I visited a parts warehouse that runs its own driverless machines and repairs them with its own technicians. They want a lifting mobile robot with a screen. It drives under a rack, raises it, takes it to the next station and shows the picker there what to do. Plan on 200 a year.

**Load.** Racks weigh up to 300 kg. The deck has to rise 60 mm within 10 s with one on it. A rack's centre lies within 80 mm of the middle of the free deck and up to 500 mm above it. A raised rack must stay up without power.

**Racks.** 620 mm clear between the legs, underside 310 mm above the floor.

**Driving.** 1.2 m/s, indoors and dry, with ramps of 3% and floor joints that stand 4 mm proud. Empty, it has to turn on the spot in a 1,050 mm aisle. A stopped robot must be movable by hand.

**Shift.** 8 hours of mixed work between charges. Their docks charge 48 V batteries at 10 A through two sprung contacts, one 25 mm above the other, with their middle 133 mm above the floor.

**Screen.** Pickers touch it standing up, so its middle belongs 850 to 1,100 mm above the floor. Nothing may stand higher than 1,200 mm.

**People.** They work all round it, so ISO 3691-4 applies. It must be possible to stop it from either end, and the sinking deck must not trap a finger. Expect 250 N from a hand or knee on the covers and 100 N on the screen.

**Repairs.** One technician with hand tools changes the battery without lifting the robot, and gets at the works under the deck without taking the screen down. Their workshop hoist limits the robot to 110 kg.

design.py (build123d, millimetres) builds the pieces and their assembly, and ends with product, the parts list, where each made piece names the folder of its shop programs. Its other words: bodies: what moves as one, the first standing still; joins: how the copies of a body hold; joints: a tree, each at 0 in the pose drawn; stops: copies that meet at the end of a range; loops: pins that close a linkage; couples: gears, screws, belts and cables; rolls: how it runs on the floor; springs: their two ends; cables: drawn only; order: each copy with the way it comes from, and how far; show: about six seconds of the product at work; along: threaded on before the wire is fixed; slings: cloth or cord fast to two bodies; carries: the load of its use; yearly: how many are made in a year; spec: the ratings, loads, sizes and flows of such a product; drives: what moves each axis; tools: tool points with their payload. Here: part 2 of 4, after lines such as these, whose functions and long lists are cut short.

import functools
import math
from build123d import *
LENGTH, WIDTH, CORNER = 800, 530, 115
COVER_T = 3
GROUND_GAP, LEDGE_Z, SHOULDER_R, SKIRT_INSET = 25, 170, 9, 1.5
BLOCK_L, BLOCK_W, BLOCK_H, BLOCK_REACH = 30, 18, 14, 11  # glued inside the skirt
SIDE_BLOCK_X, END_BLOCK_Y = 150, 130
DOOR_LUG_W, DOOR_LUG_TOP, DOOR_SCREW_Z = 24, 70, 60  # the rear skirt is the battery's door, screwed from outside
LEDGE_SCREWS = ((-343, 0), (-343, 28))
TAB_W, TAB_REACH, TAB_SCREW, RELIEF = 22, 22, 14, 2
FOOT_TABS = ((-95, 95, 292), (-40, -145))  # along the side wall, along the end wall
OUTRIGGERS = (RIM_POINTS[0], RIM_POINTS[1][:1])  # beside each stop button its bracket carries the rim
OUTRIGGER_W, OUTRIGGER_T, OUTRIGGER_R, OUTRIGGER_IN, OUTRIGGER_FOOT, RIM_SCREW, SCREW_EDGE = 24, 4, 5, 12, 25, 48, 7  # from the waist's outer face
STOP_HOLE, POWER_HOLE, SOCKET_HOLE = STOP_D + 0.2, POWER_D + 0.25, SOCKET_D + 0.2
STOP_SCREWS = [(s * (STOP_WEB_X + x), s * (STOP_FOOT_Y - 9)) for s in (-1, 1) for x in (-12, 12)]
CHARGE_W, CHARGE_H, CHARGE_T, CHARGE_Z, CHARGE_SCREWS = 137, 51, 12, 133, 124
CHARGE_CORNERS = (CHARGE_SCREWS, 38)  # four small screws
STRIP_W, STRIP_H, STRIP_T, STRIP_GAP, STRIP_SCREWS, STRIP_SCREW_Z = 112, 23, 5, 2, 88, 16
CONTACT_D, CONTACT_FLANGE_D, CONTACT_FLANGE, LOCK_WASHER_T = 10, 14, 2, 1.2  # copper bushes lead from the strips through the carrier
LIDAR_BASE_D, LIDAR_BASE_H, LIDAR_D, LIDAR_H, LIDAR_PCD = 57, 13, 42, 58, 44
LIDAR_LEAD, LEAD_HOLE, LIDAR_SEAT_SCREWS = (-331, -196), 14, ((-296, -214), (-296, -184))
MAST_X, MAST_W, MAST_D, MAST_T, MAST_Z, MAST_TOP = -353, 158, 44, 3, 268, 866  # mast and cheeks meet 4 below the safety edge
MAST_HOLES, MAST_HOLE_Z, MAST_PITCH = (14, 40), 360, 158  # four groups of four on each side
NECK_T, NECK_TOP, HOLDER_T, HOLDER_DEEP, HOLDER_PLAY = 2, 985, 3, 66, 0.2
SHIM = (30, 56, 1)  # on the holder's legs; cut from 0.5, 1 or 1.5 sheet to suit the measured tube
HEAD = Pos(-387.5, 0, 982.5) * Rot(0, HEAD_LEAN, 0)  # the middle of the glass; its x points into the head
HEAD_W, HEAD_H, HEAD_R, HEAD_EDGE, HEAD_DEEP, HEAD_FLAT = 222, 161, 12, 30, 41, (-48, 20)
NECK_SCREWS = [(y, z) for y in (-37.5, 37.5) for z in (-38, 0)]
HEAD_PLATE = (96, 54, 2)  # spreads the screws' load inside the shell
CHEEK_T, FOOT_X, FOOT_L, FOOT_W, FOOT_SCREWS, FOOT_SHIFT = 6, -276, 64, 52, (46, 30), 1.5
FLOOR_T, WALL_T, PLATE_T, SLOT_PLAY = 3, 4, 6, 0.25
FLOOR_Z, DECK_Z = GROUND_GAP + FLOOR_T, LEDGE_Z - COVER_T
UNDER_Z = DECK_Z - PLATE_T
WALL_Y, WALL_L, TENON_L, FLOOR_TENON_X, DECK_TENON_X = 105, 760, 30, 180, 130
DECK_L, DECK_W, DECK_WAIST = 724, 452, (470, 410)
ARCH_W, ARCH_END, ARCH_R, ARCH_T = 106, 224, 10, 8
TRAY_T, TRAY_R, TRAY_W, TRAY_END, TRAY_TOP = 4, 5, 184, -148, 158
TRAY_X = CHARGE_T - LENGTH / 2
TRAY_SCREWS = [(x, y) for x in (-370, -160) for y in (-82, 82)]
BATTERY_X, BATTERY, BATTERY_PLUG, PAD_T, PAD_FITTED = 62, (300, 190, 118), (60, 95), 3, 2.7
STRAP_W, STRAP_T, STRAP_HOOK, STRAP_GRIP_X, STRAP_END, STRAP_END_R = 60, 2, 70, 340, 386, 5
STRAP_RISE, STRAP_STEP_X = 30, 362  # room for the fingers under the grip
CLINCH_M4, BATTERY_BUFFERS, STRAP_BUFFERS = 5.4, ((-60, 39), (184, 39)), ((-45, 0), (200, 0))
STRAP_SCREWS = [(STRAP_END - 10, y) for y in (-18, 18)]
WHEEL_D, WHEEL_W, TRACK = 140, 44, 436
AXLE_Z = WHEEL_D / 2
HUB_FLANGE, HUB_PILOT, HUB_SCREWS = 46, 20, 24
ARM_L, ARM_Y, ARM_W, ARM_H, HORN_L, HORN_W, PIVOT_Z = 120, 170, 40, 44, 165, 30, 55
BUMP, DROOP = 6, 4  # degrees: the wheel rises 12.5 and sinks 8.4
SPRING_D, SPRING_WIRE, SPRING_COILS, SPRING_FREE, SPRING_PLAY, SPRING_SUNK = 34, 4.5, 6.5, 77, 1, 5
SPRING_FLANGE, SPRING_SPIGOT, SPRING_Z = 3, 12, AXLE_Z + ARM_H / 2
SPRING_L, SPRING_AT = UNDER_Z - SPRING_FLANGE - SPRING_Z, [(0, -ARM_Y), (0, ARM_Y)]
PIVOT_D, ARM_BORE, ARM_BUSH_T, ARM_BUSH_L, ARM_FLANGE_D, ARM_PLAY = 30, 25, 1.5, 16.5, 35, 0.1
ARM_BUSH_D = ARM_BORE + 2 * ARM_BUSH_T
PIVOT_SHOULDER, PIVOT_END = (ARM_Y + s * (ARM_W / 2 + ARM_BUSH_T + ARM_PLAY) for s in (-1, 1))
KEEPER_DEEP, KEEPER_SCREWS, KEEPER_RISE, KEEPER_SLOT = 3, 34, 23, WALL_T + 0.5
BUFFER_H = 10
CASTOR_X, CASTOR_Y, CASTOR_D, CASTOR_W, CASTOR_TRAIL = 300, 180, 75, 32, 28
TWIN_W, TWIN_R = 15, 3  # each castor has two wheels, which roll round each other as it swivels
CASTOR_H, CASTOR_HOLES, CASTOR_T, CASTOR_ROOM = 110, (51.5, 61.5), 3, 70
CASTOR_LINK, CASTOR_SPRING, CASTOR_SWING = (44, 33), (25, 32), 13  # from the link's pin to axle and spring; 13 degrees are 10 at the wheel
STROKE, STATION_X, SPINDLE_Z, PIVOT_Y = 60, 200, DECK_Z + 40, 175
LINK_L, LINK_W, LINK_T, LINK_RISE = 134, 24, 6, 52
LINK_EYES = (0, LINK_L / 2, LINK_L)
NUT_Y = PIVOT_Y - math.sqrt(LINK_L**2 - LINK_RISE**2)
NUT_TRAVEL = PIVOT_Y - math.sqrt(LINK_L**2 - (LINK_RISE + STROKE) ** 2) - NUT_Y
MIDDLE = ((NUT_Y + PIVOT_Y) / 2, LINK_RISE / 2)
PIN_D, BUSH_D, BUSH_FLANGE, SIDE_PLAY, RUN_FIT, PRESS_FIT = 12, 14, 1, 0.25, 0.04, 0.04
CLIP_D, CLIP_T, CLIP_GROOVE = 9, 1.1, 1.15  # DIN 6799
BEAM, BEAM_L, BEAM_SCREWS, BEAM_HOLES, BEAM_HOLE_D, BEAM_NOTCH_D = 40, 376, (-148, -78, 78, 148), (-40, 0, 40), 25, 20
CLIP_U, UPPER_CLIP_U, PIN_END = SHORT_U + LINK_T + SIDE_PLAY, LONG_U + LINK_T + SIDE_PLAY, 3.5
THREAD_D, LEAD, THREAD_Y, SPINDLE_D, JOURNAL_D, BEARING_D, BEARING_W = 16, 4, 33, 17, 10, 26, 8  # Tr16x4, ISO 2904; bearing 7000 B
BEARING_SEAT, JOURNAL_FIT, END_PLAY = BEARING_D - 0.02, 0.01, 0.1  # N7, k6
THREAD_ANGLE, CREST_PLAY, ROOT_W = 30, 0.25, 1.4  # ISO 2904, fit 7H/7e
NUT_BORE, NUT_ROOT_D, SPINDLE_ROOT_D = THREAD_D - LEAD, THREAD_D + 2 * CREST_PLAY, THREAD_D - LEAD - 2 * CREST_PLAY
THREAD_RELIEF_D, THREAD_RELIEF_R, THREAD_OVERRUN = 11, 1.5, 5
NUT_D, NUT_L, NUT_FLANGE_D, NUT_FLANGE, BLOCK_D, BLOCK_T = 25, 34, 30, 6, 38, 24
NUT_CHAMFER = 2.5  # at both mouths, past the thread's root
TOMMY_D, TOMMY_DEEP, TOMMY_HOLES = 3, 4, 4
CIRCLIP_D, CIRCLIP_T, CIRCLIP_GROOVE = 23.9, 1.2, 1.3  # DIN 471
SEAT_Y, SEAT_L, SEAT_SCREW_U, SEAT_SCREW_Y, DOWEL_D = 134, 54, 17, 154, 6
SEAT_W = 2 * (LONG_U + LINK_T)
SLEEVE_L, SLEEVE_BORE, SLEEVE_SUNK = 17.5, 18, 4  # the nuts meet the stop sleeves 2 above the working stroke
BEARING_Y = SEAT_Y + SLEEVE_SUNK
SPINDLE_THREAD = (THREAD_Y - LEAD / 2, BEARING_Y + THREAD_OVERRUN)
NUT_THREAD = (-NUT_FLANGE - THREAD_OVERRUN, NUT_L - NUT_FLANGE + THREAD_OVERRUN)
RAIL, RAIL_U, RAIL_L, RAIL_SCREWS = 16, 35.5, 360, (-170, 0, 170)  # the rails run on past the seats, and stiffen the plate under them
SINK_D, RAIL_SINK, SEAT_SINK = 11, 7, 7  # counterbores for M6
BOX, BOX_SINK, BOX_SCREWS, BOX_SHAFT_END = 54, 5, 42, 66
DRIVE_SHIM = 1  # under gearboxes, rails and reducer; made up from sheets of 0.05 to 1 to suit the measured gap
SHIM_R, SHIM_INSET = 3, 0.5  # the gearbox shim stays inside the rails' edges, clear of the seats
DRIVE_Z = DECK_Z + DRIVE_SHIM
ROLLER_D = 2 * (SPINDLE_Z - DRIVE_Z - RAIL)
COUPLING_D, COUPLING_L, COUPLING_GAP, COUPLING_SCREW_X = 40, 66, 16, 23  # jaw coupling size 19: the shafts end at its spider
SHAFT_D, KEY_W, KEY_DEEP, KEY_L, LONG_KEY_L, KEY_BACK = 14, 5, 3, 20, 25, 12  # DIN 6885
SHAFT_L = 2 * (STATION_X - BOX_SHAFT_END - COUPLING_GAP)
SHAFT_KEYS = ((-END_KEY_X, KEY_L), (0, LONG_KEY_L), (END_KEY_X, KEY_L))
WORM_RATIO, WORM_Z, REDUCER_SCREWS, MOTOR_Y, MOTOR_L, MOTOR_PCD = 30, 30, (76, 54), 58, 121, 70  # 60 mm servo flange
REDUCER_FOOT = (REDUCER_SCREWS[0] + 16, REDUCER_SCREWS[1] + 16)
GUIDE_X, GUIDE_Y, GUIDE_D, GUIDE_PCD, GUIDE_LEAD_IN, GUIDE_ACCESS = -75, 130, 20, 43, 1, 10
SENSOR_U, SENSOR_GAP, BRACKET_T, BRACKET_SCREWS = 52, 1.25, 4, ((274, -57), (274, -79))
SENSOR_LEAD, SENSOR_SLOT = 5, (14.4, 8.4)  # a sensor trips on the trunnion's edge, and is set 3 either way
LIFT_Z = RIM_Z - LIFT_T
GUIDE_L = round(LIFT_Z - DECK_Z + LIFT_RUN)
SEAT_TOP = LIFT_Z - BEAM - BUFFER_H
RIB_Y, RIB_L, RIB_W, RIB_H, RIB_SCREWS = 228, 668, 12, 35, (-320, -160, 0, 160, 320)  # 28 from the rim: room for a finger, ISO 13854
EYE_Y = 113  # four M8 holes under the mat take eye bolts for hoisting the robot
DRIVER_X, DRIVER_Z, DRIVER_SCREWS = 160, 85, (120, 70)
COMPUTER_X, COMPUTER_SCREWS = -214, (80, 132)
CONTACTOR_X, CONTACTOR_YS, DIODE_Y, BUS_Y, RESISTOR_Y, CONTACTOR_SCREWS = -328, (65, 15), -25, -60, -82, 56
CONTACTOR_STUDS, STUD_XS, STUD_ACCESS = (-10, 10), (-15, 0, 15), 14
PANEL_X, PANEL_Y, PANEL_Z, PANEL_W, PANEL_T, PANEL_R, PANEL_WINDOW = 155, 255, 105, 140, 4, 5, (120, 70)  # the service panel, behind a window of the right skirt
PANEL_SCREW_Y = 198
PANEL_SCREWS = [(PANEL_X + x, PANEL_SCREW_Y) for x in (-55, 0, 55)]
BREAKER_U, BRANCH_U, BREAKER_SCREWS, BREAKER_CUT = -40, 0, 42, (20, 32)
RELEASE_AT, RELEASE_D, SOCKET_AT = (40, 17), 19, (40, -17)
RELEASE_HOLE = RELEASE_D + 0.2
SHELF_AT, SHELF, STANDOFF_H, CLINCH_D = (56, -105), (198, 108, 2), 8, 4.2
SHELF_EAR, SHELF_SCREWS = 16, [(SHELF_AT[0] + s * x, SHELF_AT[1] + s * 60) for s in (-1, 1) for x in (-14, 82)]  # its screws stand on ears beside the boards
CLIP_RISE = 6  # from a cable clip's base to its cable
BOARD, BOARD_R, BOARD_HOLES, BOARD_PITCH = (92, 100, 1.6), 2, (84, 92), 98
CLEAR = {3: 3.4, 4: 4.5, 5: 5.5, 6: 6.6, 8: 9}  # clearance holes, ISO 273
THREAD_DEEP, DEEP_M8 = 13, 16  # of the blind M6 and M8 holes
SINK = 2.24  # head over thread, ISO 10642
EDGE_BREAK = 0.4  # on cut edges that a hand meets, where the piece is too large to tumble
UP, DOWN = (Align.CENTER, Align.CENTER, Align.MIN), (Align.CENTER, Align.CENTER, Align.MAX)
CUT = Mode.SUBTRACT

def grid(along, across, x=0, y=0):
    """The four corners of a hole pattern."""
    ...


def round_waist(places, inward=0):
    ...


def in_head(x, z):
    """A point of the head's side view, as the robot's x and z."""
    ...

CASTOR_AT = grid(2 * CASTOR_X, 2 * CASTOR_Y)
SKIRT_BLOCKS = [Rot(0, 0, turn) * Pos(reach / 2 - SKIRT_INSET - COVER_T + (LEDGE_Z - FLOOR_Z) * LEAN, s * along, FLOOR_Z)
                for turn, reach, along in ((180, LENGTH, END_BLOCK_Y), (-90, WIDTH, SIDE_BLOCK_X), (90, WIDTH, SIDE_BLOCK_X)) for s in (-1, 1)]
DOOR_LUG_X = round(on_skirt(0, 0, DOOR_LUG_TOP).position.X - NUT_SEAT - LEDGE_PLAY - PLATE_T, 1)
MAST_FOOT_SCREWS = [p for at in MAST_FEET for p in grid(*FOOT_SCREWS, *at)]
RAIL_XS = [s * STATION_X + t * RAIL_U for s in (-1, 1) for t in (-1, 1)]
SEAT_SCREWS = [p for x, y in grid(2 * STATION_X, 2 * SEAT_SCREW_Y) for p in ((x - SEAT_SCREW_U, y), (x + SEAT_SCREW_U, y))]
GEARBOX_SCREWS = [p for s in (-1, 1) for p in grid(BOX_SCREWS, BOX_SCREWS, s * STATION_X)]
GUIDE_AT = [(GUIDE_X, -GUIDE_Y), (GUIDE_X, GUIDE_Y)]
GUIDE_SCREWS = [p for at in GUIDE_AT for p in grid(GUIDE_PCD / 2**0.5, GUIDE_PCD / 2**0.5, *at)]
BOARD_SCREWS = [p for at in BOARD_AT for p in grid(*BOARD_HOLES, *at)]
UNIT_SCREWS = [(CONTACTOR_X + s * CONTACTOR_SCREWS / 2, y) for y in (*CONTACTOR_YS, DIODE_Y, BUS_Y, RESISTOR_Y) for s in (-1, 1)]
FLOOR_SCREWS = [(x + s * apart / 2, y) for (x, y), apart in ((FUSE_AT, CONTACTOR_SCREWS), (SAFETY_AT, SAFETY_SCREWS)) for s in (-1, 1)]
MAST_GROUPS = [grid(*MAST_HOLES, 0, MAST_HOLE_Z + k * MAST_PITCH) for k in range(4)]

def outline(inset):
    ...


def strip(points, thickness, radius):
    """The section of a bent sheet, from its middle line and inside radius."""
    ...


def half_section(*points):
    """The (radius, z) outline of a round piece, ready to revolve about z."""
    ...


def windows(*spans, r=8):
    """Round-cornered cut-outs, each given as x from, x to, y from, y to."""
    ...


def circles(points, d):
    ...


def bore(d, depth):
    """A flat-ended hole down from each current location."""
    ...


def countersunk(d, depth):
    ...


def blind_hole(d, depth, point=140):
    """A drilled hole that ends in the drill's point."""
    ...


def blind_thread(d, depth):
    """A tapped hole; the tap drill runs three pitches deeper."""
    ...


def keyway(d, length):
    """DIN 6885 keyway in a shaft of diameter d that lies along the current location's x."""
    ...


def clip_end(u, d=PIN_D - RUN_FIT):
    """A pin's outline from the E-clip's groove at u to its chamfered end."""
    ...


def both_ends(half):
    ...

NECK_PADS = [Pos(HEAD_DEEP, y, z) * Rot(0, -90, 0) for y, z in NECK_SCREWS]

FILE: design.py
def make_head_holder():
    """A channel behind the head; its legs are welded into the neck and reach down into the mast."""
    leg, web, (low, high) = MAST_W / 2 - MAST_T - HOLDER_PLAY - SHIM[2] - HOLDER_T / 2, HEAD_DEEP + HOLDER_T / 2, (HEAD_FLAT[0], 9)
    root, front, back, wall = HEAD_DEEP + 2 * HOLDER_T, MAST_X - MAST_D / 2 + MAST_T + 1, MAST_X + MAST_D / 2 - MAST_T - 1, MAST_X + MAST_D / 2 - NECK_T
    toe, crest = MAST_TOP - HOLDER_DEEP, in_head(root + 2, high)
    with BuildPart() as holder:
        channel = strip([(root + 1, -leg), (web, -leg), (web, leg), (root + 1, leg)], HOLDER_T, HOLDER_T)
        extrude(HEAD * Pos(0, 0, low) * channel, amount=high - low, dir=HEAD.z_axis.direction)
        for s in (-1, 1):
            with BuildSketch(Plane.XZ.offset(s * leg)):
                Polygon(in_head(root, high), in_head(root, low), in_head(root + 2, low), (front, MAST_TOP + 10), (front, toe + 3), (front + 3, toe), (back - 3, toe), (back, toe + 3), (back, MAST_TOP + 1),
                        (wall, MAST_TOP + 3), (wall, crest[1]), crest, align=None)
                circles([(MAST_X + x, z) for x, z in MAST_GROUPS[3]], 3)
            extrude(amount=HOLDER_T / 2, both=True)
        with Locations(*[HEAD * p for p in NECK_PADS]):
            bore(3, HOLDER_T)
    return holder.part


def make_neck_shim():
    with BuildPart() as shim:
        with BuildSketch():
            RectangleRounded(*SHIM[:2], 3)
            circles(grid(*MAST_HOLES), CLEAR[4])
        extrude(amount=SHIM[2])
    return shim.part


def make_head_plate():
    """Drawn flat: its x and y are the head's y and z."""
    with BuildPart() as plate:
        with BuildSketch():
            with Locations((0, sum(z for _, z in NECK_SCREWS) / len(NECK_SCREWS))):
                RectangleRounded(*HEAD_PLATE[:2], 6)
            circles(NECK_SCREWS, CLEAR[3])
        extrude(amount=HEAD_PLATE[2])
    return plate.part


# ---- Frame


def floor_blank():
    with BuildPart() as floor:
        with BuildSketch():
            add(outline(COVER_T))
            circles(CASTOR_AT, 2 * CASTOR_ROOM)
            for s in (-1, 1):
                windows((-WHEEL_D / 2, WHEEL_D / 2, s * (ARM_Y + ARM_W / 2), s * WIDTH))
            windows((-361, -168, -74, 74))  # the tray's heat sink
            windows(*[(x, x + 8, -55, 55) for x in range(-50, 170, 16)], *[(x, x + 8, -70, 70) for x in range(250, 356, 16)], r=3)  # air for the battery, too narrow for a finger
            with Locations(*grid(2 * FLOOR_TENON_X, 2 * WALL_Y - WALL_T)):
                Rectangle(TENON_L + SLOT_PLAY, WALL_T + SLOT_PLAY, mode=CUT)
            with Locations(*[(DOOR_LUG_X, s * END_BLOCK_Y) for s in (-1, 1)]):
                Rectangle(2 * PLATE_T, DOOR_LUG_W + SLOT_PLAY, align=(Align.MIN, Align.CENTER), mode=CUT)
            circles([*TRAY_SCREWS, *UNIT_SCREWS[-2:]], CLEAR[4])
            circles([*STRAP_SCREWS, *FLOOR_SCREWS], CLINCH_M4)
            circles([tuple((p * Pos(-BLOCK_REACH, 0)).position)[:2] for p in SKIRT_BLOCKS], CLEAR[5])
        extrude(amount=FLOOR_T)
    return floor.part


def make_floor():
    """Outline, windows and the tenons' slots are chamfered on both sides; the screws' and clinch nuts' holes stay square."""
    with BuildPart() as floor:
        add(floor_blank())
        rims = [wire for face in floor.faces().filter_by(Plane.XY) for wire in face.wires() if wire.length > TENON_L]
        chamfer([edge for rim in rims for edge in rim.edges()], EDGE_BREAK)
    return floor.part


def make_wall():
    """Drawn flat: its x and y are the robot's x and z."""
    with BuildPart() as wall:
        with BuildSketch():
            with Locations((0, FLOOR_Z)):
                Rectangle(WALL_L, UNDER_Z - FLOOR_Z, align=(Align.CENTER, Align.MIN))
                with GridLocations(2 * FLOOR_TENON_X, 0, 2, 1):
                    Rectangle(TENON_L, 2 * (FLOOR_T - 0.5))
            with Locations((0, UNDER_Z)):
                with GridLocations(2 * DECK_TENON_X, 0, 2, 1):
                    Rectangle(TENON_L, 2 * (PLATE_T - 1))
            for s in (-1, 1):
                windows((s * 268, s * 332, 118, 148), (s * 255, s * 366, 42, 86))
            windows((-240, -188, 48, 142), (-78, 78, 48, 128), (10, 80, 146, 180))
            windows((230, 244, 100, 146), r=5)  # the battery's leads
            circles([(-ARM_L, PIVOT_Z)], PIVOT_D)
            circles([(-ARM_L + s * KEEPER_SCREWS / 2, PIVOT_Z + KEEPER_RISE) for s in (-1, 1)], 4)
            circles(grid(*DRIVER_SCREWS, DRIVER_X, DRIVER_Z), 4)
        extrude(amount=WALL_T)
    return wall.part


def make_castor_arch():
    leg, top = (ARCH_W - ARCH_T) / 2, UNDER_Z - CASTOR_H
    with BuildPart() as arch:
        section = strip([(-leg, top), (-leg, ARCH_T / 2), (leg, ARCH_T / 2), (leg, top)], ARCH_T, ARCH_R)
        extrude(Plane.XZ.offset(CASTOR_Y - WALL_Y) * section, amount=ARCH_END - WALL_Y, dir=(0, 1, 0))
        with Locations(*grid(*CASTOR_HOLES)):
            Hole(8 / 2, 2 * ARCH_T)
    return arch.part


def make_door_lug():
    """Drawn flat: its y is the robot's z."""
    with BuildPart() as lug:
        with BuildSketch() as face:
            with Locations((0, GROUND_GAP)):
                Rectangle(DOOR_LUG_W, DOOR_LUG_TOP - GROUND_GAP, align=(Align.CENTER, Align.MIN))
            fillet(face.vertices().group_by(Axis.Y)[-1], 6)
            circles([(0, DOOR_SCREW_Z)], 4)
        extrude(amount=PLATE_T)
    return lug.part


def make_top_plate():
    """Welded while clamped face down on a flat table. What distortion is left, the shims under the lift drive take up."""
    with BuildPart() as plate:
        with BuildSketch() as plan:
            RectangleRounded(DECK_L, DECK_W, 26)
            for s in (-1, 1):
                windows((-DECK_WAIST[0] / 2, DECK_WAIST[0] / 2, s * DECK_WAIST[1] / 2, s * WIDTH), (-147, -123, s * 114, s * 136))
                windows(*[(x - 17, x + 17, s * 38, s * 88) for x in (-STATION_X, STATION_X)], (s * 268, s * 302, s * 130, s * 160), (-s * 268, -s * 302, s * 130, s * 160))
            windows((-152, -58, -88, 88), (58, 152, -40, 88), (-20, 135, -152, -118), (-35, 152, 118, 152), (256, 304, -35, 88), (FOOT_X - 22, FOOT_X + 22, -35, 35))
            with Locations(*grid(2 * DECK_TENON_X, 2 * WALL_Y - WALL_T)):
                Rectangle(TENON_L + SLOT_PLAY, WALL_T + SLOT_PLAY, mode=CUT)
            circles([(s * LIDAR_LEAD[0], s * LIDAR_LEAD[1]) for s in (-1, 1)], LEAD_HOLE)
            circles(GUIDE_AT, GUIDE_D + 3)
            circles([(CONTACTOR_X + x, y) for x in CONTACTOR_STUDS for y in CONTACTOR_YS], STUD_ACCESS)  # a driver reaches the tray's studs
            with Locations((CONTACTOR_X, DIODE_Y)):
                SlotCenterToCenter(2 * STUD_XS[-1], STUD_ACCESS, mode=CUT)
            with Locations((CONTACTOR_X, BUS_Y)):
                RectangleRounded(2 * STUD_XS[-1] + 12, 22, 6, mode=CUT)
            circles([*SEAT_SCREWS, *grid(*REDUCER_SCREWS), *MAST_FOOT_SCREWS, *[(x, y) for x in RAIL_XS for y in RAIL_SCREWS]], 6)
            circles([*STOP_SCREWS, *[tuple(p.position)[:2] for p in round_waist(OUTRIGGERS, OUTRIGGER_FOOT)]], 6)
            circles(SPRING_AT, CLEAR[6])
            circles(grid(2 * STATION_X, 2 * SEAT_SCREW_Y), DOWEL_D)
            circles([*GEARBOX_SCREWS, *BRACKET_SCREWS, *[tuple(p.position)[:2] for p in round_waist(FOOT_TABS, TAB_SCREW)]], 5)
            circles([*GUIDE_SCREWS, *SHELF_SCREWS, *[(s * x, s * y) for x, y in LIDAR_SEAT_SCREWS for s in (-1, 1)]], 4)
            circles(LEDGE_SCREWS, 3)
        extrude(amount=PLATE_T)
        with Locations(*[(x, y, PLATE_T) for x, y in PANEL_SCREWS]):
            countersunk(4, PLATE_T)
    return plate.part


def make_power_tray():
    with BuildPart() as tray:
        section = strip([(TRAY_X + TRAY_T / 2, TRAY_TOP), (TRAY_X + TRAY_T / 2, FLOOR_Z + TRAY_T / 2), (TRAY_END, FLOOR_Z + TRAY_T / 2)], TRAY_T, TRAY_R)
        extrude(Plane.XZ * section, amount=TRAY_W / 2, both=True)
        with BuildSketch(Plane.YZ.offset(TRAY_X)):
            with Locations((0, TRAY_TOP)):  # the charging strips' terminals stand in this notch
                RectangleRounded(STRIP_W - 4, 2 * (CHARGE_H + 4), 5)
            with Locations(*[(s * CHARGE_SCREWS / 2, CHARGE_Z) for s in (-1, 1)]):
                Circle(4 / 2)
            with Locations(*grid(*CHARGE_CORNERS, 0, CHARGE_Z)):
                Circle(3 / 2)
        extrude(amount=TRAY_T, mode=CUT)
        with Locations(*[(x, y, FLOOR_Z) for x, y in (*TRAY_SCREWS, *UNIT_SCREWS, *grid(*COMPUTER_SCREWS, COMPUTER_X))]):
            Hole(4 / 2, 2 * TRAY_T)
    return tray.part


def make_service_panel():
    """Hangs under the top plate; carries the main switch, the branch fuses, the brake release and the charging socket."""
    face, flange = PANEL_Y - PANEL_T / 2, UNDER_Z - PANEL_T / 2
    with BuildPart() as panel:
        section = strip([(PANEL_SCREW_Y - 12, flange), (face, flange), (face, PANEL_Z - PANEL_WINDOW[1] / 2 - 10)], PANEL_T, PANEL_R)
        extrude(Plane.YZ.offset(PANEL_X) * section, amount=PANEL_W / 2, both=True)
        with BuildSketch(Plane((PANEL_X, PANEL_Y, PANEL_Z), (1, 0, 0), (0, -1, 0))):
            with Locations((BREAKER_U, 0), (BRANCH_U, 0)):
                RectangleRounded(*BREAKER_CUT, 1.5)
                with GridLocations(0, BREAKER_SCREWS, 1, 2):
                    Circle(CLEAR[3] / 2)
            for at, d in ((RELEASE_AT, RELEASE_HOLE), (SOCKET_AT, SOCKET_HOLE)):
                with Locations(at):
                    Circle(d / 2)
        extrude(amount=PANEL_T, mode=CUT)
        with Locations(*[(x, y, flange) for x, y in PANEL_SCREWS]):
            Hole(CLINCH_M4 / 2, PANEL_T)
    return panel.part


STRIP_ROWS = [s * (STRIP_H + STRIP_GAP) / 2 for s in (1, -1)]


def make_charging_carrier():
    with BuildPart() as carrier:
        with BuildSketch():
            RectangleRounded(CHARGE_W, CHARGE_H, 2)
        extrude(amount=-CHARGE_T)
        with BuildSketch():
            with Locations(*[(0, y) for y in STRIP_ROWS]):
                RectangleRounded(STRIP_W + 0.4, STRIP_H + 0.4, 3.2)
        extrude(amount=-STRIP_T, mode=CUT)
        with Locations(*grid(STRIP_SCREWS, 2 * STRIP_SCREW_Z)):
            Hole(CONTACT_D / 2)
        with GridLocations(CHARGE_SCREWS, 0, 2, 1):
            countersunk(4, CHARGE_T)
        with Locations(*grid(*CHARGE_CORNERS)):
            countersunk(3, CHARGE_T)
    return carrier.part


def make_charging_strip():
    with BuildPart() as contact:
        with BuildSketch():
            RectangleRounded(STRIP_W, STRIP_H, 3)
        extrude(amount=-STRIP_T)
        with Locations(*[(s * STRIP_SCREWS / 2, STRIP_SCREW_Z - STRIP_ROWS[0]) for s in (-1, 1)]):
            countersunk(5, STRIP_T)
    return contact.part


def make_contact_bush():
    """Strip, bush and lug are clamped metal on metal; the flange only keeps the strip in its pocket."""
    with BuildPart() as bush:
        Cylinder(CONTACT_FLANGE_D / 2, CONTACT_FLANGE, align=DOWN)
        Cylinder(CONTACT_D / 2 - 0.1, CHARGE_T - STRIP_T, align=UP)
        chamfer(bush.edges().sort_by(Axis.Z)[-1], 0.3)
        Hole(CLEAR[5] / 2)
    return bush.part


def make_battery_strap():
    """Hooks over the pack and runs under two buffers; its tail is the handle that draws the pack out, and is screwed down behind the door."""
    leg, top, foot = BATTERY[0] / 2 + 1 + STRAP_T / 2, BATTERY[2] + PAD_FITTED + STRAP_T / 2, STRAP_T / 2
    grip, step = STRAP_RISE + STRAP_T / 2, STRAP_STEP_X - BATTERY_X
    with BuildPart() as strap:
        section = strip([(-leg, top - STRAP_HOOK), (-leg, top), (leg, top), (leg, grip), (step, grip), (step, foot), (STRAP_END - BATTERY_X, foot)], STRAP_T, STRAP_T)
        extrude(Plane.XZ * section, amount=STRAP_W / 2, both=True)
        fillet(strap.edges().filter_by(Axis.Z).group_by(Axis.X)[-1], STRAP_END_R)
        with BuildSketch():
            with Locations((STRAP_GRIP_X - BATTERY_X, 0)):
                RectangleRounded(30, STRAP_W - 16, 10)
            with Locations(*[(x - BATTERY_X, y) for x, y in STRAP_SCREWS]):
                Circle(CLEAR[4] / 2)
        extrude(amount=STRAP_RISE + STRAP_T, mode=CUT)
    return strap.part


def make_battery_pad():
    with BuildPart() as pad:
        with BuildSketch():
            RectangleRounded(BATTERY[0] - 40, STRAP_W - 10, 5)
        extrude(amount=PAD_T)
    return pad.part


def make_board_shelf():
    with BuildPart() as shelf:
        with BuildSketch():
            with Locations(SHELF_AT):
                RectangleRounded(*SHELF[:2], 5)
            for x, y in SHELF_SCREWS:
                SlotCenterPoint((x, (y + SHELF_AT[1]) / 2), (x, y), SHELF_EAR)
            circles(SHELF_SCREWS, CLEAR[4])
            circles(BOARD_SCREWS, CLINCH_D)
        extrude(amount=SHELF[2])
    return shelf.part


def bare_board():
    with BuildPart() as board:
        with BuildSketch():
            RectangleRounded(*BOARD[:2], BOARD_R)
            circles(grid(*BOARD_HOLES), 3.2)
        extrude(amount=BOARD[2])
    return board.part


def make_power_board():
    return bare_board()


def make_motion_board():
    return bare_board()


# ---- Suspension


def make_arm():
    """The same for both sides: its spring stands in a pocket over the axle, and horn and sole meet their buffers flat. Its origin is the pivot."""
    r, hub, rim = ARM_H / 2, AXLE_Z - PIVOT_Z, SPRING_Z + SPRING_SUNK - PIVOT_Z
    sole = [Vector(ARM_L + s * r, FLOOR_Z + BUFFER_H - PIVOT_Z).rotate(Axis.Z, DROOP) for s in (-1, 1)]
    horn = [Vector(HORN_L + s * HORN_W / 2, UNDER_Z - BUFFER_H - PIVOT_Z).rotate(Axis.Z, -BUMP) for s in (1, -1)]
    with BuildPart() as arm:
        with BuildSketch(Plane.XZ) as side:
            hollows = [sole[0], Vector(ARM_L + HORN_W, rim)]
            Polygon((-r, -r), (r, -r), *sole, horn[0] - Vector(0, r), *horn, hollows[1], (ARM_L - r, rim), (-r, r), align=None)
            fillet([v for v in side.vertices() if Vector(v) not in hollows], 3)
            fillet([v for v in side.vertices() if Vector(v) in hollows], 12)
            with Locations((ARM_L / 2, hub / 2)):
                SlotOverall(ARM_L / 2, ARM_H - 20, rotation=math.degrees(math.atan2(hub, ARM_L)), mode=CUT)
            circles([(0, 0)], ARM_BUSH_D)  # H7, for the bushes
            circles([(ARM_L, hub)], HUB_PILOT)  # H7, for the hub motor's pilot
            circles(grid(HUB_SCREWS, HUB_SCREWS, ARM_L, hub), CLEAR[6])
        extrude(amount=ARM_W / 2, both=True)
        chamfer([e for e in arm.edges().filter_by(GeomType.CIRCLE) if abs(e.radius - HUB_PILOT / 2) < 0.01 or abs(e.radius - ARM_BUSH_D / 2) < 0.01], 0.5)
        with Locations((ARM_L, 0, rim)):
            bore(SPRING_D + SPRING_PLAY, SPRING_SUNK)
    return arm.part


def make_suspension_spring():
    with BuildPart() as spring:
        Cylinder(SPRING_D / 2, SPRING_L, align=UP)
        Hole(SPRING_D / 2 - SPRING_WIRE)
    return spring.part


def make_spring_seat():
    """Hangs under the top plate on one screw; its spigot stands in the spring."""
    with BuildPart() as seat:
        Cylinder(SPRING_D / 2, SPRING_FLANGE, align=UP)
        Cylinder((SPRING_D - SPRING_PLAY) / 2 - SPRING_WIRE, SPRING_FLANGE + SPRING_SPIGOT, align=UP)
        chamfer(seat.edges().sort_by(Axis.Z)[-1], 1)
        Hole(6 / 2)
    return seat.part


def make_pivot_shaft():
    """Each arm runs between a shoulder and an end washer."""
    r, journal = (PIVOT_D - RUN_FIT) / 2, (ARM_BORE - RUN_FIT) / 2
    with BuildPart() as shaft:
        revolve(half_section(*both_ends([(r, PIVOT_SHOULDER - 0.3), (r - 0.3, PIVOT_SHOULDER), (journal, PIVOT_SHOULDER), (journal, PIVOT_END - 1), (journal - 1, PIVOT_END), (0, PIVOT_END)])), Axis.Z)
        with Locations(Pos(0, 0, PIVOT_END), Pos(0, 0, -PIVOT_END) * Rot(180, 0, 0)):
            blind_thread(8, DEEP_M8)
        with Locations((0, PIVOT_D / 2 - KEEPER_DEEP, WALL_Y + WALL_T / 2)):  # slot for the keeper, as DIN 15058
            Box(PIVOT_D, PIVOT_D, KEEPER_SLOT, align=(Align.CENTER, Align.MIN, Align.CENTER), mode=CUT)
    return shaft.part


def make_pivot_washer():
    with BuildPart() as washer:
        Cylinder(ARM_FLANGE_D / 2, WALL_T, align=UP)
        Hole(CLEAR[8] / 2)
    return washer.part


def make_keeper():
    with BuildPart() as keeper:
        with BuildSketch():
            with Locations((0, PIVOT_D / 2 - KEEPER_DEEP + 0.1)):
                RectangleRounded(KEEPER_SCREWS + 18, 20, 2, align=(Align.CENTER, Align.MIN))
            circles([(s * KEEPER_SCREWS / 2, KEEPER_RISE) for s in (-1, 1)], CLEAR[4])
        extrude(amount=WALL_T)
    return keeper.part


# ---- Lift


def link(length, eyes):
    """Every eye is reamed H7 for a bush, which goes in at the chamfer."""
    with BuildPart() as bar:
        with BuildSketch():
            SlotCenterPoint((length / 2, 0), (length, 0), LINK_W)
            circles([(x, 0) for x in eyes], BUSH_D)
        extrude(amount=LINK_T)
        chamfer([e for e in bar.edges().filter_by(GeomType.CIRCLE).group_by(Axis.Z)[0] if e.radius < LINK_W / 2 - 1], 0.5)
    return bar.part


def make_long_link():
    return link(LINK_L, LINK_EYES)


def make_short_link():
    return link(LINK_L / 2, LINK_EYES[:2])


def plain_pin(clip_u):
    """Slides in by hand, and is kept by a clip at each end."""
    with BuildPart() as pin:
        revolve(half_section(*both_ends(clip_end(clip_u))), Axis.Z)
    return pin.part


def make_upper_pin():
    return plain_pin(UPPER_CLIP_U)


def make_lower_pin():
    return plain_pin(CLIP_U)


def make_middle_pin():
    """Its collar sets the two long links apart."""
    with BuildPart() as pin:
        revolve(half_section(*both_ends([(8, BEAM / 2 - 0.5), (7.5, BEAM / 2), ((PIN_D - RUN_FIT) / 2, BEAM / 2), *clip_end(CLIP_U)])), Axis.Z)
    return pin.part


NUT_BLOCK_PROFILE = both_ends([(BLOCK_D / 2, BEAM / 2 - 1), (BLOCK_D / 2 - 1, BEAM / 2), ((PIN_D - RUN_FIT) / 2, BEAM / 2), *clip_end(CLIP_U)])


def make_nut_block():
    """Its trunnions lie along z, the spindle along y."""
    with BuildPart() as block:
        revolve(half_section(*NUT_BLOCK_PROFILE), Axis.Z)
        Box(2 * BLOCK_D, BLOCK_T, 4 * BEAM, mode=Mode.INTERSECT)
        with Locations(Rot(90, 0, 0)):
            Hole(NUT_D / 2)
        with Locations(Pos(-BLOCK_D / 2, 0, 0) * Rot(0, -90, 0)):  # set screw
            bore(6, BLOCK_D / 2)
    return block.part


def threaded(blank, crest_d, root_d, start, end, left):
    """The blank with the groove of Tr16x4, which begins on its +x side at start, and runs in whole turns to end; its flanks run out past the crest."""
    mouth = crest_d / 2 + math.copysign(CREST_PLAY, crest_d - root_d)
    half = ROOT_W / 2 + abs(mouth - root_d / 2) * math.tan(math.radians(THREAD_ANGLE / 2))
    with BuildPart() as turn:
        with BuildLine() as helix:
            Helix(LEAD, LEAD, root_d / 2, lefthand=left)
        with BuildSketch(Plane.XZ):
            Polygon((root_d / 2, -ROOT_W / 2), (mouth, -half), (mouth, half), (root_d / 2, ROOT_W / 2), align=None)
        sweep(path=helix.line, is_frenet=True)
    with BuildPart() as piece:
        add(blank)
        with Locations(*[(0, 0, min(start, end) + k * LEAD) for k in range(round(abs(end - start) / LEAD))]):
            add(turn.part, mode=CUT)
    return piece.part

def nut_blank():
    """Turns freely in its block, between flange and circlip. With the drive screwed down, each nut is turned by a tommy bar until its block
    stands on a gauge laid against the pivot seat, and its set screw is tightened: so all four corners stand at one height."""
    r, tail = (NUT_D - RUN_FIT) / 2, NUT_L - NUT_FLANGE
    with BuildPart() as nut:
        revolve(half_section((NUT_BORE / 2, -NUT_FLANGE), (NUT_FLANGE_D / 2, -NUT_FLANGE), (NUT_FLANGE_D / 2, 0), (r, 0), (r, BLOCK_T), (CIRCLIP_D / 2, BLOCK_T),
                             (CIRCLIP_D / 2, BLOCK_T + CIRCLIP_GROOVE), (r, BLOCK_T + CIRCLIP_GROOVE), (r, tail - 0.5), (r - 0.5, tail), (NUT_BORE / 2, tail)), Axis.Z)
        chamfer(nut.edges().filter_by(GeomType.CIRCLE).group_by(SortBy.RADIUS)[0], NUT_CHAMFER)
        with PolarLocations(NUT_FLANGE_D / 2, TOMMY_HOLES, 45):
            with Locations(Pos(0, 0, -NUT_FLANGE / 2) * Rot(0, 90, 0)):
                blind_hole(TOMMY_D, TOMMY_DEEP, 118)
    return nut.part


def make_right_nut():
    return threaded(nut_blank(), NUT_BORE, NUT_ROOT_D, *NUT_THREAD, left=False)


def make_left_nut():
    return threaded(nut_blank(), NUT_BORE, NUT_ROOT_D, *NUT_THREAD, left=True)


def spindle_blank():
    seat, relief, journal, end = (SPINDLE_D - RUN_FIT) / 2, THREAD_RELIEF_D / 2, (JOURNAL_D + JOURNAL_FIT) / 2, BEARING_Y + BEARING_W + 1
    with BuildPart() as spindle:
        revolve(half_section(*both_ends([(seat, BOX / 2 - 0.5), (seat - 0.5, BOX / 2), (relief, BOX / 2), (relief, THREAD_Y), (THREAD_D / 2, THREAD_Y), (THREAD_D / 2, BEARING_Y - 1), (THREAD_D / 2 - 1, BEARING_Y),
                                         (journal, BEARING_Y), (journal, end - 0.5), (journal - 0.5, end), (0, end)])), Axis.Z)
        fillet([e for e in spindle.edges().filter_by(GeomType.CIRCLE) if abs(e.radius - relief) < 0.01], THREAD_RELIEF_R)
        with Locations(Rot(90, 0, 0) * Rot(0, 0, 90)):
            keyway(SPINDLE_D, LONG_KEY_L)
    return spindle.part


def make_spindle():
    """Right-hand Tr16x4 toward +z, left-hand toward -z, so that the two thrusts cancel."""
    right = threaded(spindle_blank(), THREAD_D, SPINDLE_ROOT_D, *SPINDLE_THREAD, left=False)
    return threaded(right, THREAD_D, SPINDLE_ROOT_D, *[-z for z in SPINDLE_THREAD], left=True)


def make_lift_shaft():
    r, end = (SHAFT_D - RUN_FIT) / 2, SHAFT_L / 2
    with BuildPart() as shaft:
        revolve(half_section(*both_ends([(r, end - 0.5), (r - 0.5, end), (0, end)])), Axis.Z)
        for z, length in SHAFT_KEYS:
            with Locations(Pos(0, 0, z) * Rot(0, -90, 0)):
                keyway(SHAFT_D, length)
    return shaft.part


def make_gearbox_shim():
    """The drive is first tried on its four seats alone, and the gaps under gearboxes and reducer are gauged; the shims fill them to 0.05.
    This one runs on under both rails, so that they stand at the gearbox's height: neither the gearbox nor the rollers bend the spindle."""
    with BuildPart() as shim:
        with BuildSketch() as plan:
            Rectangle(2 * RAIL_U, BOX)
            with Locations((-RAIL_U, 0), (RAIL_U, 0)):
                Rectangle(RAIL - 2 * SHIM_INSET, RAIL_L)
            fillet(plan.vertices(), SHIM_R)
            circles(grid(BOX_SCREWS, BOX_SCREWS), CLEAR[5])
            circles([(s * RAIL_U, y) for s in (-1, 1) for y in RAIL_SCREWS], CLEAR[6])
        extrude(amount=DRIVE_SHIM)
    return shim.part


def make_reducer_shim():
    with BuildPart() as shim:
        with BuildSketch():
            RectangleRounded(*REDUCER_FOOT, SHIM_R)
            circles(grid(*REDUCER_SCREWS), CLEAR[6])
        extrude(amount=DRIVE_SHIM)
    return shim.part


def make_roller():
    with BuildPart() as roller:
        Cylinder(ROLLER_D / 2, LINK_T, align=UP)
        Hole(BUSH_D / 2)
        chamfer(roller.edges().filter_by(GeomType.CIRCLE), 0.5)
    return roller.part


def make_rail():
    with BuildPart() as rail:
        Box(RAIL, RAIL_L, RAIL, align=UP)
        with Locations(*[(0, y, RAIL) for y in RAIL_SCREWS]):
            CounterBoreHole(CLEAR[6] / 2, SINK_D / 2, RAIL_SINK)
    return rail.part


def make_pivot_seat():
    """Carries the short links' pin and the spindle's end. Its origin is the foot of its inner face."""
    height, axis = SEAT_TOP - DECK_Z, SPINDLE_Z - DECK_Z
    with BuildPart() as seat:
        with BuildSketch():
            RectangleRounded(SEAT_W, SEAT_L, 2, align=(Align.CENTER, Align.MIN))
        extrude(amount=height)
        with Locations((0, SEAT_SCREW_Y - SEAT_Y, height)):
            Hole(DOWEL_D / 2)
            with GridLocations(2 * SEAT_SCREW_U, 0, 2, 1):
                CounterBoreHole(CLEAR[6] / 2, SINK_D / 2, SEAT_SINK)
        with Locations(Pos(0, 0, axis) * Rot(90, 0, 0)):
            bore(BEARING_SEAT, SLEEVE_SUNK + BEARING_W + END_PLAY)
            bore(BEARING_D - 6, SLEEVE_SUNK + BEARING_W + 2)
            Cone(BEARING_SEAT / 2, BEARING_SEAT / 2 + 0.5, 0.5, align=DOWN, mode=CUT)
        with Locations(Pos(SEAT_W / 2, PIVOT_Y - SEAT_Y, axis) * Rot(0, 90, 0)):
            Hole(PIN_D / 2)
            Cone(PIN_D / 2, PIN_D / 2 + 0.5, 0.5, align=DOWN, mode=CUT)
    return seat.part


def make_cross_beam():
    with BuildPart() as beam:
        Box(BEAM, BEAM_L, BEAM, align=DOWN)
        with Locations(*[Pos(0, s * PIVOT_Y, SPINDLE_Z + LINK_RISE - LIFT_Z) * Rot(0, 90, 0) for s in (-1, 1)]):
            Hole(PIN_D / 2)
        with Locations(*[Pos(0, y, -BEAM / 2) * Rot(0, 90, 0) for y in BEAM_HOLES]):
            Hole(BEAM_HOLE_D / 2)
        with Locations(*[Pos(0, s * MIDDLE[0], SPINDLE_Z + MIDDLE[1] - LIFT_Z) * Rot(0, 90, 0) for s in (-1, 1)]):  # clears the middle pins
            Hole(BEAM_NOTCH_D / 2)
        with Locations(*[(0, y) for y in BEAM_SCREWS]):
            blind_thread(6, THREAD_DEEP)
        with Locations((0, -EYE_Y), (0, EYE_Y)):
            blind_thread(8, DEEP_M8)
    return beam.part


def make_lift_rib():
    with BuildPart() as rib:
        Box(RIB_L, RIB_W, RIB_H, align=DOWN)
        with Locations(*[(x, 0) for x in RIB_SCREWS]):
            blind_thread(6, THREAD_DEEP)
    return rib.part


def make_guide_post():
    with BuildPart() as post:
        Cylinder(GUIDE_D / 2, GUIDE_L, align=DOWN)
        chamfer(post.edges().filter_by(GeomType.CIRCLE), GUIDE_LEAD_IN)
        blind_thread(6, THREAD_DEEP)
    return post.part


def make_stop_sleeve():
    """Stands in the pivot seat on the bearing's outer ring, and stops the nut: an overrun never loads links or plate."""
    with BuildPart() as sleeve:
        Cylinder((BEARING_D + PRESS_FIT) / 2, SLEEVE_L, align=UP)
        chamfer(sleeve.edges().sort_by(Axis.Z)[-1], 0.5)
        Hole(SLEEVE_BORE / 2)
    return sleeve.part


SENSOR_YS = (SENSOR_LEAD - round(NUT_Y), -SENSOR_LEAD - round(NUT_Y + NUT_TRAVEL))


def make_sensor_bracket():
    x, y = STATION_X + SENSOR_U + BRACKET_T / 2, sum(SENSOR_YS) / 2
    with BuildPart() as bracket:
        section = strip([(x, SPINDLE_Z + 12), (x, DECK_Z + BRACKET_T / 2), (x + 30, DECK_Z + BRACKET_T / 2)], BRACKET_T, BRACKET_T)
        extrude(Plane.XZ.offset(-y) * section, amount=42, both=True)
        with BuildSketch(Plane.YZ.offset(x)):
            with Locations(*[(y, SPINDLE_Z) for y in SENSOR_YS]):
                SlotOverall(*SENSOR_SLOT)
        extrude(amount=BRACKET_T, both=True, mode=CUT)
        with Locations(*[(*p, DECK_Z) for p in BRACKET_SCREWS]):
            Hole(CLEAR[5] / 2)
    return bracket.part


# ---- Standard parts


@functools.cache
def screw(kind, d, length):
    """ISO 4762 cap, ISO 7380 button, ISO 10642 countersunk or ISO 4026 set screw."""
    tip = [(0, -length), (d / 2 - 0.12 * min(d, 5), -length), (d / 2, 0.12 * min(d, 5) - length)]
    cap, button = {3: 5.5, 4: 7, 5: 8.5, 6: 10, 8: 13}[d] / 2, {3: 5.7, 4: 7.6, 5: 9.5, 6: 10.5, 8: 14}[d] / 2
    head = {"cap": [(d / 2, 0), (cap, 0), (cap, 0.9 * d), (cap - 0.1 * d, d), (0, d)],
            "button": [(d / 2, 0), (button, 0), (button, 0.08 * d), (0.85 * button, 0.3 * d), (0.45 * button, 0.55 * d), (0, 0.55 * d)],
            "sunk": [(d / 2, (1 - SINK) * d / 2), (SINK * d / 2, 0), (0, 0)],
            "set": [(d / 2, 0), (0, 0)]}[kind]
    key = {3: 2.5, 4: 3, 5: 4, 6: 5, 8: 6}[d] if kind == "cap" else d / 2 if kind == "set" else {3: 2, 4: 2.5, 5: 3, 6: 4, 8: 5}[d]
    with BuildPart() as bolt:
        revolve(half_section(*tip, *head), Axis.Z)
        with BuildSketch(Plane.XY.offset(head[-1][1])):
            RegularPolygon(key / 2, 6, major_radius=False)
        extrude(amount=-(0.55 if kind == "cap" else 0.35) * d, mode=CUT)
    return bolt.part


def make_tapping_screw():
    with BuildPart() as bolt:
        revolve(half_section((0, -9.5), (0.3, -9.5), (1.45, -7.2), (1.45, 0), (2.75, 0), (2.75, 1.4), (1.8, 2.4), (0, 2.4)), Axis.Z)
        with Locations(Pos(0, 0, 2.4), Pos(0, 0, 2.4) * Rot(0, 0, 90)):
            Box(3, 0.7, 3, mode=CUT)
    return bolt.part


@functools.cache
def ring(outside, inside, height, z=0):
    with BuildPart() as part:
        with Locations((0, 0, z)):
            Cylinder(outside / 2, height, align=UP)
        Hole(inside / 2, abs(z) + height)
    return part.part


@functools.cache
def hex_nut(d, flats, height):
    with BuildPart() as nut:
        with BuildSketch():
            RegularPolygon(flats / 2, 6, major_radius=False)
            Circle(d / 2, mode=CUT)
        extrude(amount=height)
    return nut.part


@functools.cache
def flanged_bush(d, wall, length, flange):
    """The flange's upper side lies on z = 0, the body above it."""
    with BuildPart() as bush:
        top = length - wall
        revolve(half_section((d / 2, -wall), (flange / 2, -wall), (flange / 2, 0), (d / 2 + wall, 0), (d / 2 + wall, top - 0.6), (d / 2 + wall - 0.2, top), (d / 2, top)), Axis.Z)
    return bush.part


def make_clip():
    with BuildPart() as clip:
        with BuildSketch():
            Circle(18.5 / 2)
            Circle(CLIP_D / 2, mode=CUT)
            Polygon((0, -3.8), (4, -3.8), (10, -4.6), (10, 4.6), (4, 3.8), (0, 3.8), align=None, mode=CUT)
        extrude(amount=CLIP_T)
    return clip.part


def make_circlip():
    """DIN 471, with its lugs toward -y."""
    r = CIRCLIP_D / 2
    with BuildPart() as clip:
        with BuildSketch():
            with Locations((0, 0.6)):
                Circle(r + 2.4)
            Rectangle(12.2, r + 4.4, align=(Align.CENTER, Align.MAX))
            Circle(r + 4.4, mode=Mode.INTERSECT)
            Circle(r, mode=CUT)
            Rectangle(4.2, 2 * r, align=(Align.CENTER, Align.MAX), mode=CUT)
            circles([(s * 4.1, -r - 1.8) for s in (-1, 1)], 2)
        extrude(amount=CIRCLIP_T)
    return clip.part


def make_dowel():
    with BuildPart() as dowel:
        Cylinder(DOWEL_D / 2, 16, align=UP)
        chamfer(dowel.edges().filter_by(GeomType.CIRCLE), 0.6)
    return dowel.part


def make_key(length):
    with BuildPart() as key:
        with BuildSketch():
            SlotOverall(length, KEY_W)
        extrude(amount=KEY_W)
    return key.part


def make_buffer(d=20, height=BUFFER_H):
    with BuildPart() as buffer:
        Cone(0.42 * d, d / 2, height, align=DOWN)
    return buffer.part


def make_clinch_nut():
    with BuildPart() as nut:
        revolve(half_section((2, -0.9), (CLINCH_M4 / 2, -0.9), (CLINCH_M4 / 2, 0), (3.95, 0), (3.95, 2), (2, 2)), Axis.Z)
    return nut.part


def make_lock_nut():
    """ISO 7040 M5."""
    with BuildPart() as nut:
        add(hex_nut(5, 8, 4.7))
        revolve(half_section((2.5, 4.7), (3.75, 4.7), (3.2, 6.2), (2.5, 6.2)), Axis.Z)
    return nut.part


def make_cable_clip(d):
    """Its base lies on z = 0; the cable runs along x."""
    with BuildPart() as clip:
        with BuildSketch():
            RectangleRounded(12.5, 12.5, 1)
        extrude(amount=2.5)
        with BuildSketch(Plane.YZ):
            with Locations((0, 2)):
                Rectangle(d + 2, CLIP_RISE - 2, align=(Align.CENTER, Align.MIN))
            with Locations((0, CLIP_RISE)):
                Circle(d / 2 + 1)
                Circle(d / 2, mode=CUT)
        extrude(amount=1.5, both=True)
    return clip.part


def make_ring_terminal():
    with BuildPart() as terminal:
        with BuildSketch():
            Circle(4.75)
            Rectangle(10, 5, align=(Align.MIN, Align.CENTER))
            Circle(2.65, mode=CUT)
        extrude(amount=1)
        with Locations(Pos(9, 0, 3.2) * Rot(0, 90, 0)):
            Cylinder(3.2, 12, align=UP)
    return terminal.part


# ---- Bought units


def hub_key(d, length):
    """The keyway of a hub that lies along the current location's x."""
    with Locations((0, 0, d / 2)):
        Box(length, KEY_W, 2 * (KEY_W - KEY_DEEP + 0.3), mode=CUT)


HUB_IN = TRACK / 2 - WHEEL_W / 2 - ARM_Y - ARM_W / 2  # from the arm to the tyre


def make_hub_stator():
    """Axle flange with the windings, brake and encoder; z points away from the arm."""
    with BuildPart() as stator:
        revolve(half_section((5, -10), (HUB_PILOT / 2 - 0.5, -10), (HUB_PILOT / 2 - 0.02, -9.5), (HUB_PILOT / 2 - 0.02, 0), (HUB_FLANGE / 2, 0), (HUB_FLANGE / 2, HUB_IN + 8), (50, HUB_IN + 8),
                             (50, HUB_IN + WHEEL_W - 8), (10, HUB_IN + WHEEL_W - 8), (10, HUB_IN + WHEEL_W - 3), (0, HUB_IN + WHEEL_W - 3), (0, 0), (5, 0)), Axis.Z)
        with Locations(*[Pos(p) * Rot(180, 0, 0) for p in grid(HUB_SCREWS, HUB_SCREWS)]):
            bore(6, 13)
    return stator.part


def make_hub_rotor():
    low, high = HUB_IN, HUB_IN + WHEEL_W
    with BuildPart() as rotor:
        revolve(half_section((HUB_FLANGE / 2 + 0.05, low), (58, low), (58, high), (0, high), (0, high - 2.8), (10.05, high - 2.8), (10.05, high - 7.5), (50.6, high - 7.5), (50.6, low + 7.5),
                             (HUB_FLANGE / 2 + 0.05, low + 7.5)), Axis.Z)
    return rotor.part


def make_tyre():
    with BuildPart() as tyre:
        with Locations((0, 0, HUB_IN)):
            Cylinder(WHEEL_D / 2, WHEEL_W, align=UP)
        fillet(tyre.edges().filter_by(GeomType.CIRCLE), 6)
        Hole(58, WHEEL_D)
    return tyre.part


CASTOR_GAP = CASTOR_W + 2
CASTOR_AXLE = Pos(-CASTOR_TRAIL, 0, CASTOR_D / 2 - CASTOR_H) * Rot(90, 0, 0)
CASTOR_PIN = CASTOR_AXLE * Pos(CASTOR_LINK[0], 0)
CASTOR_PAD = CASTOR_AXLE * Pos(*CASTOR_LINK) * Rot(0, 90, 0)  # where the link presses on the spring


def make_castor_plate():
    with BuildPart() as plate:
        with BuildSketch():
            RectangleRounded(CASTOR_HOLES[0] + 15.5, CASTOR_HOLES[1] + 15.5, 6)
            circles(grid(*CASTOR_HOLES), CLEAR[8])
        extrude(amount=-CASTOR_T)
        revolve(half_section((0, -1), (0, -17.5), (8, -17.5), (8, -15.2), (5, -15.2), (5, -7.4), (23, -7.4), (19, -1)), Axis.Z)  # upper race and king pin
    return plate.part


def make_castor_fork():
    """Swivels under the plate, and carries the link's pin and the spring's back wall."""
    (x, _, z), room = CASTOR_PIN.position, CASTOR_GAP + 2 * CASTOR_T + 0.6
    back, low = x + CASTOR_SPRING[1], z + CASTOR_LINK[1] - CASTOR_SPRING[0] / 2 - 2
    with BuildPart() as fork:
        with BuildSketch(Plane.XZ):
            Polygon((-25, -12), (-25, -20), (x - 8, z - 5), (x + 5, z - 8), (back + CASTOR_T, low), (back + CASTOR_T, -12), align=None)
            with Locations((x, z)):
                Circle(10)
        extrude(amount=room / 2 + CASTOR_T, both=True)
        with Locations((back, 0, -12 - CASTOR_T)):
            Box(4 * CASTOR_D, room, CASTOR_H, align=(Align.MAX, Align.CENTER, Align.MAX), mode=CUT)
        with Locations((0, 0, -12)):
            Cone(23, 21, 4.5, align=UP)  # lower race
            Hole(5.1, 8)
        with Locations(CASTOR_PIN):
            Cylinder(4, room + 2 * CASTOR_T)
            with Locations(*[(0, 0, s * (room / 2 + CASTOR_T + 1)) for s in (-1, 1)]):
                Cylinder(5, 2)
    return fork.part


def make_castor_link():
    """A bell crank: it carries the wheel, and presses the spring as the wheel rises."""
    (x, _, z), pad = CASTOR_PIN.position, CASTOR_SPRING[0] + 2
    top = z + CASTOR_LINK[1] + pad / 2
    with BuildPart() as crank:
        with BuildSketch(Plane.XZ):
            SlotCenterPoint((x - CASTOR_LINK[0] / 2, z), (x, z), 20)
            Polygon((-CASTOR_TRAIL, z), (x, z), (x, top), (x - 10, top), align=None)
        extrude(amount=CASTOR_GAP / 2 + CASTOR_T, both=True)
        Box(4 * CASTOR_D, CASTOR_GAP, CASTOR_H, align=DOWN, mode=CUT)
        with Locations(CASTOR_PAD):
            Box(CASTOR_GAP, pad, CASTOR_T, align=DOWN)
        with Locations(CASTOR_PIN):
            Hole(4.1)
        with Locations(CASTOR_AXLE):
            Cylinder(4, CASTOR_GAP + 2 * CASTOR_T)
            with Locations(*[(0, 0, s * (CASTOR_GAP / 2 + CASTOR_T + 1.5)) for s in (-1, 1)]):
                Cylinder(7, 3)
    return crank.part


def make_castor_spring():
    with BuildPart() as spring:
        Cylinder(CASTOR_SPRING[0] / 2, CASTOR_SPRING[1], align=UP)
        Hole(4)
    return spring.part


def make_castor_wheel():
    with BuildPart() as wheel:
        with Locations(CASTOR_AXLE):
            Cylinder(CASTOR_D / 2, TWIN_W)
            fillet(wheel.edges().filter_by(GeomType.CIRCLE), TWIN_R)
            Cylinder(10, CASTOR_W / 2)
            Hole(4.1)
    return wheel.part


ALONG_X, ALONG_Y = Rot(0, 90, 0), Rot(-90, 0, 0)  # turn a piece's z onto x or y


def make_gearbox_case():
    """The spindle runs along y, the input comes from +x."""
    with BuildPart() as case:
        with BuildSketch(Plane.XY.offset(BOX / 2)):
            RectangleRounded(BOX, BOX, 3)
            circles(grid(BOX_SCREWS, BOX_SCREWS), CLEAR[5])
        extrude(amount=DRIVE_Z - SPINDLE_Z - BOX / 2)
        with Locations(*[(x, y, BOX / 2) for x, y in grid(BOX_SCREWS, BOX_SCREWS)]):
            bore(9.5, BOX_SINK)
        with Locations(ALONG_X):
            Cylinder(13, BOX / 2 + 10, align=UP)
            Cylinder(18.3, 18.7, align=UP, mode=CUT)
            Cylinder(SHAFT_D / 2 + 0.05, BOX, align=UP, mode=CUT)
        with Locations(ALONG_Y):
            Cylinder(18.3, 37.2, mode=CUT)
            Hole(12.05)
    return case.part


def make_gearbox_input():
    with BuildPart() as shaft:
        revolve(ALONG_X * half_section((0, 12.5), (12, 12.5), (18, 18.5), (SHAFT_D / 2, 18.5), (SHAFT_D / 2, BOX_SHAFT_END), (0, BOX_SHAFT_END)), Axis.X)
        with Locations((BOX_SHAFT_END - KEY_BACK, 0, SHAFT_D / 2 - KEY_DEEP)):
            add(make_key(KEY_L))
    return shaft.part


def make_gearbox_quill():
    with BuildPart() as quill:
        revolve(ALONG_Y * half_section((SPINDLE_D / 2, -BOX / 2), (12, -BOX / 2), (12, -16.4), (14, -16.4), (14, -15), (12, -15), (12, 12.4), (18, 18.4), (12, 18.4), (12, BOX / 2), (SPINDLE_D / 2, BOX / 2)), Axis.Y)
        chamfer(quill.edges().filter_by(GeomType.CIRCLE).group_by(SortBy.RADIUS)[0], 0.5)
        with Locations(Rot(0, 0, 90)):
            hub_key(SPINDLE_D, BOX)
    return quill.part


def make_reducer_case():
    """Size 030 worm reducer: the output runs along x, the worm along y above it."""
    foot = DRIVE_Z - SPINDLE_Z
    with BuildPart() as case:
        with BuildSketch(Plane.YZ) as side:
            Polygon((-36, foot), (36, foot), (40, 0), (40, WORM_Z + 25), (-40, WORM_Z + 25), (-40, 0), align=None)
            fillet(side.vertices().group_by(Axis.Y)[-1], 8)
        extrude(amount=28, both=True)
        with BuildSketch(Plane.XY.offset(foot)):
            RectangleRounded(*REDUCER_FOOT, 5)
            circles(grid(*REDUCER_SCREWS), CLEAR[6])
        extrude(amount=6)
        with BuildSketch(Plane.XZ.offset(-MOTOR_Y)):
            with Locations((0, WORM_Z)):
                RectangleRounded(60, 60, 4)
                with PolarLocations(MOTOR_PCD / 2, 4, 45):
                    Circle(5 / 2, mode=CUT)
        extrude(amount=8)
        with Locations(Pos(0, MOTOR_Y, WORM_Z) * ALONG_Y):
            Cylinder(27, MOTOR_Y - 38, align=DOWN)
            bore(50, 3.2)
            bore(22.1, MOTOR_Y + 32)
        with Locations(ALONG_X):
            Cylinder(19.2, 16.4, mode=CUT)
            Hole(12.55)
    return case.part


def make_reducer_worm():
    with BuildPart() as worm:
        with Locations(Pos(0, MOTOR_Y - 3.4, WORM_Z) * ALONG_Y):
            Cylinder(11, MOTOR_Y + 28.4, align=DOWN)
            bore(SHAFT_D, 28)
        with Locations(Pos(0, MOTOR_Y - 17, WORM_Z) * Rot(0, 0, 90)):
            hub_key(SHAFT_D, 28)
    return worm.part


def make_reducer_wheel():
    with BuildPart() as wheel:
        with Locations(ALONG_X):
            Cylinder(12.5, 63)
            Cylinder(18.5, 16)
            Hole(SHAFT_D / 2)
        hub_key(SHAFT_D, 63)
    return wheel.part


def make_motor_case():
    """Its flange lies on y = 0, with the body toward +y."""
    with BuildPart() as case:
        with BuildSketch(Plane.XZ):
            RectangleRounded(60, 60, 4)
            with PolarLocations(MOTOR_PCD / 2, 4, 45):
                Circle(CLEAR[5] / 2, mode=CUT)
        extrude(amount=-7)
        with Locations(ALONG_Y):
            Cylinder(29.5, MOTOR_L, align=UP)
            Cylinder(24.98, 3, align=DOWN)
            Cylinder(SHAFT_D / 2 + 0.05, 40, mode=CUT)
            with Locations((0, 0, 12)):
                Cylinder(16.4, 52.4, align=UP, mode=CUT)
        with Locations((26, 50, 0), (26, 78, 0)):  # sockets: power with brake, encoder
            Box(24, 20, 16)
    return case.part


def make_motor_rotor():
    with BuildPart() as rotor:
        revolve(ALONG_Y * half_section((0, -30), (SHAFT_D / 2, -30), (SHAFT_D / 2, 12.2), (16, 12.2), (16, 64.2), (0, 64.2)), Axis.Y)
        with Locations(Pos(0, KEY_BACK - 30, SHAFT_D / 2 - KEY_DEEP) * Rot(0, 0, 90)):
            add(make_key(KEY_L))
    return rotor.part


def make_coupling():
    hub = (COUPLING_L - COUPLING_GAP) / 2
    with BuildPart() as coupling:
        with Locations(ALONG_X):
            Cylinder(COUPLING_D / 2, COUPLING_L)
            with Locations(*[(0, 0, s * COUPLING_GAP / 2) for s in (-1, 1)]):  # the spider lies between the hubs
                add(ring(COUPLING_D + 2, COUPLING_D - 1, 1, -0.5), mode=CUT)
        with Locations(*[(s * (COUPLING_GAP + hub) / 2, 0, 0) for s in (-1, 1)]):
            Cylinder(SHAFT_D / 2, hub, rotation=(0, 90, 0), mode=CUT)
            hub_key(SHAFT_D, hub)
        with Locations(*[(s * COUPLING_SCREW_X, 0, COUPLING_D / 2) for s in (-1, 1)]):
            bore(5, 12)
    return coupling.part


def make_guide_bush():
    with BuildPart() as bush:
        Cylinder(27, 8, align=UP)
        Cylinder(16, 80, align=UP)
        Hole((GUIDE_D + RUN_FIT) / 2)
        with PolarLocations(GUIDE_PCD / 2, 4, 45):
            Hole(CLEAR[5] / 2)
    return bush.part


def make_proximity_sensor():
    with BuildPart() as sensor:
        revolve(half_section((0, 0), (4, 0), (4, 32), (3.3, 32), (3.3, 36), (0, 36)), Axis.Z)
    return sensor.part


def make_lidar():
    with BuildPart() as lidar:
        revolve(half_section((0, 0), (LIDAR_BASE_D / 2, 0), (LIDAR_BASE_D / 2, LIDAR_BASE_H - 2), (LIDAR_D / 2 + 3, LIDAR_BASE_H + 2), (LIDAR_D / 2, LIDAR_BASE_H + 4), (LIDAR_D / 2, LIDAR_H - 2),
                             (LIDAR_D / 2 - 2, LIDAR_H), (0, LIDAR_H)), Axis.Z)
        with Locations(Rot(180, 0, 0)):
            with PolarLocations(LIDAR_PCD / 2, 3, 15):
                bore(3, 7)
    return lidar.part
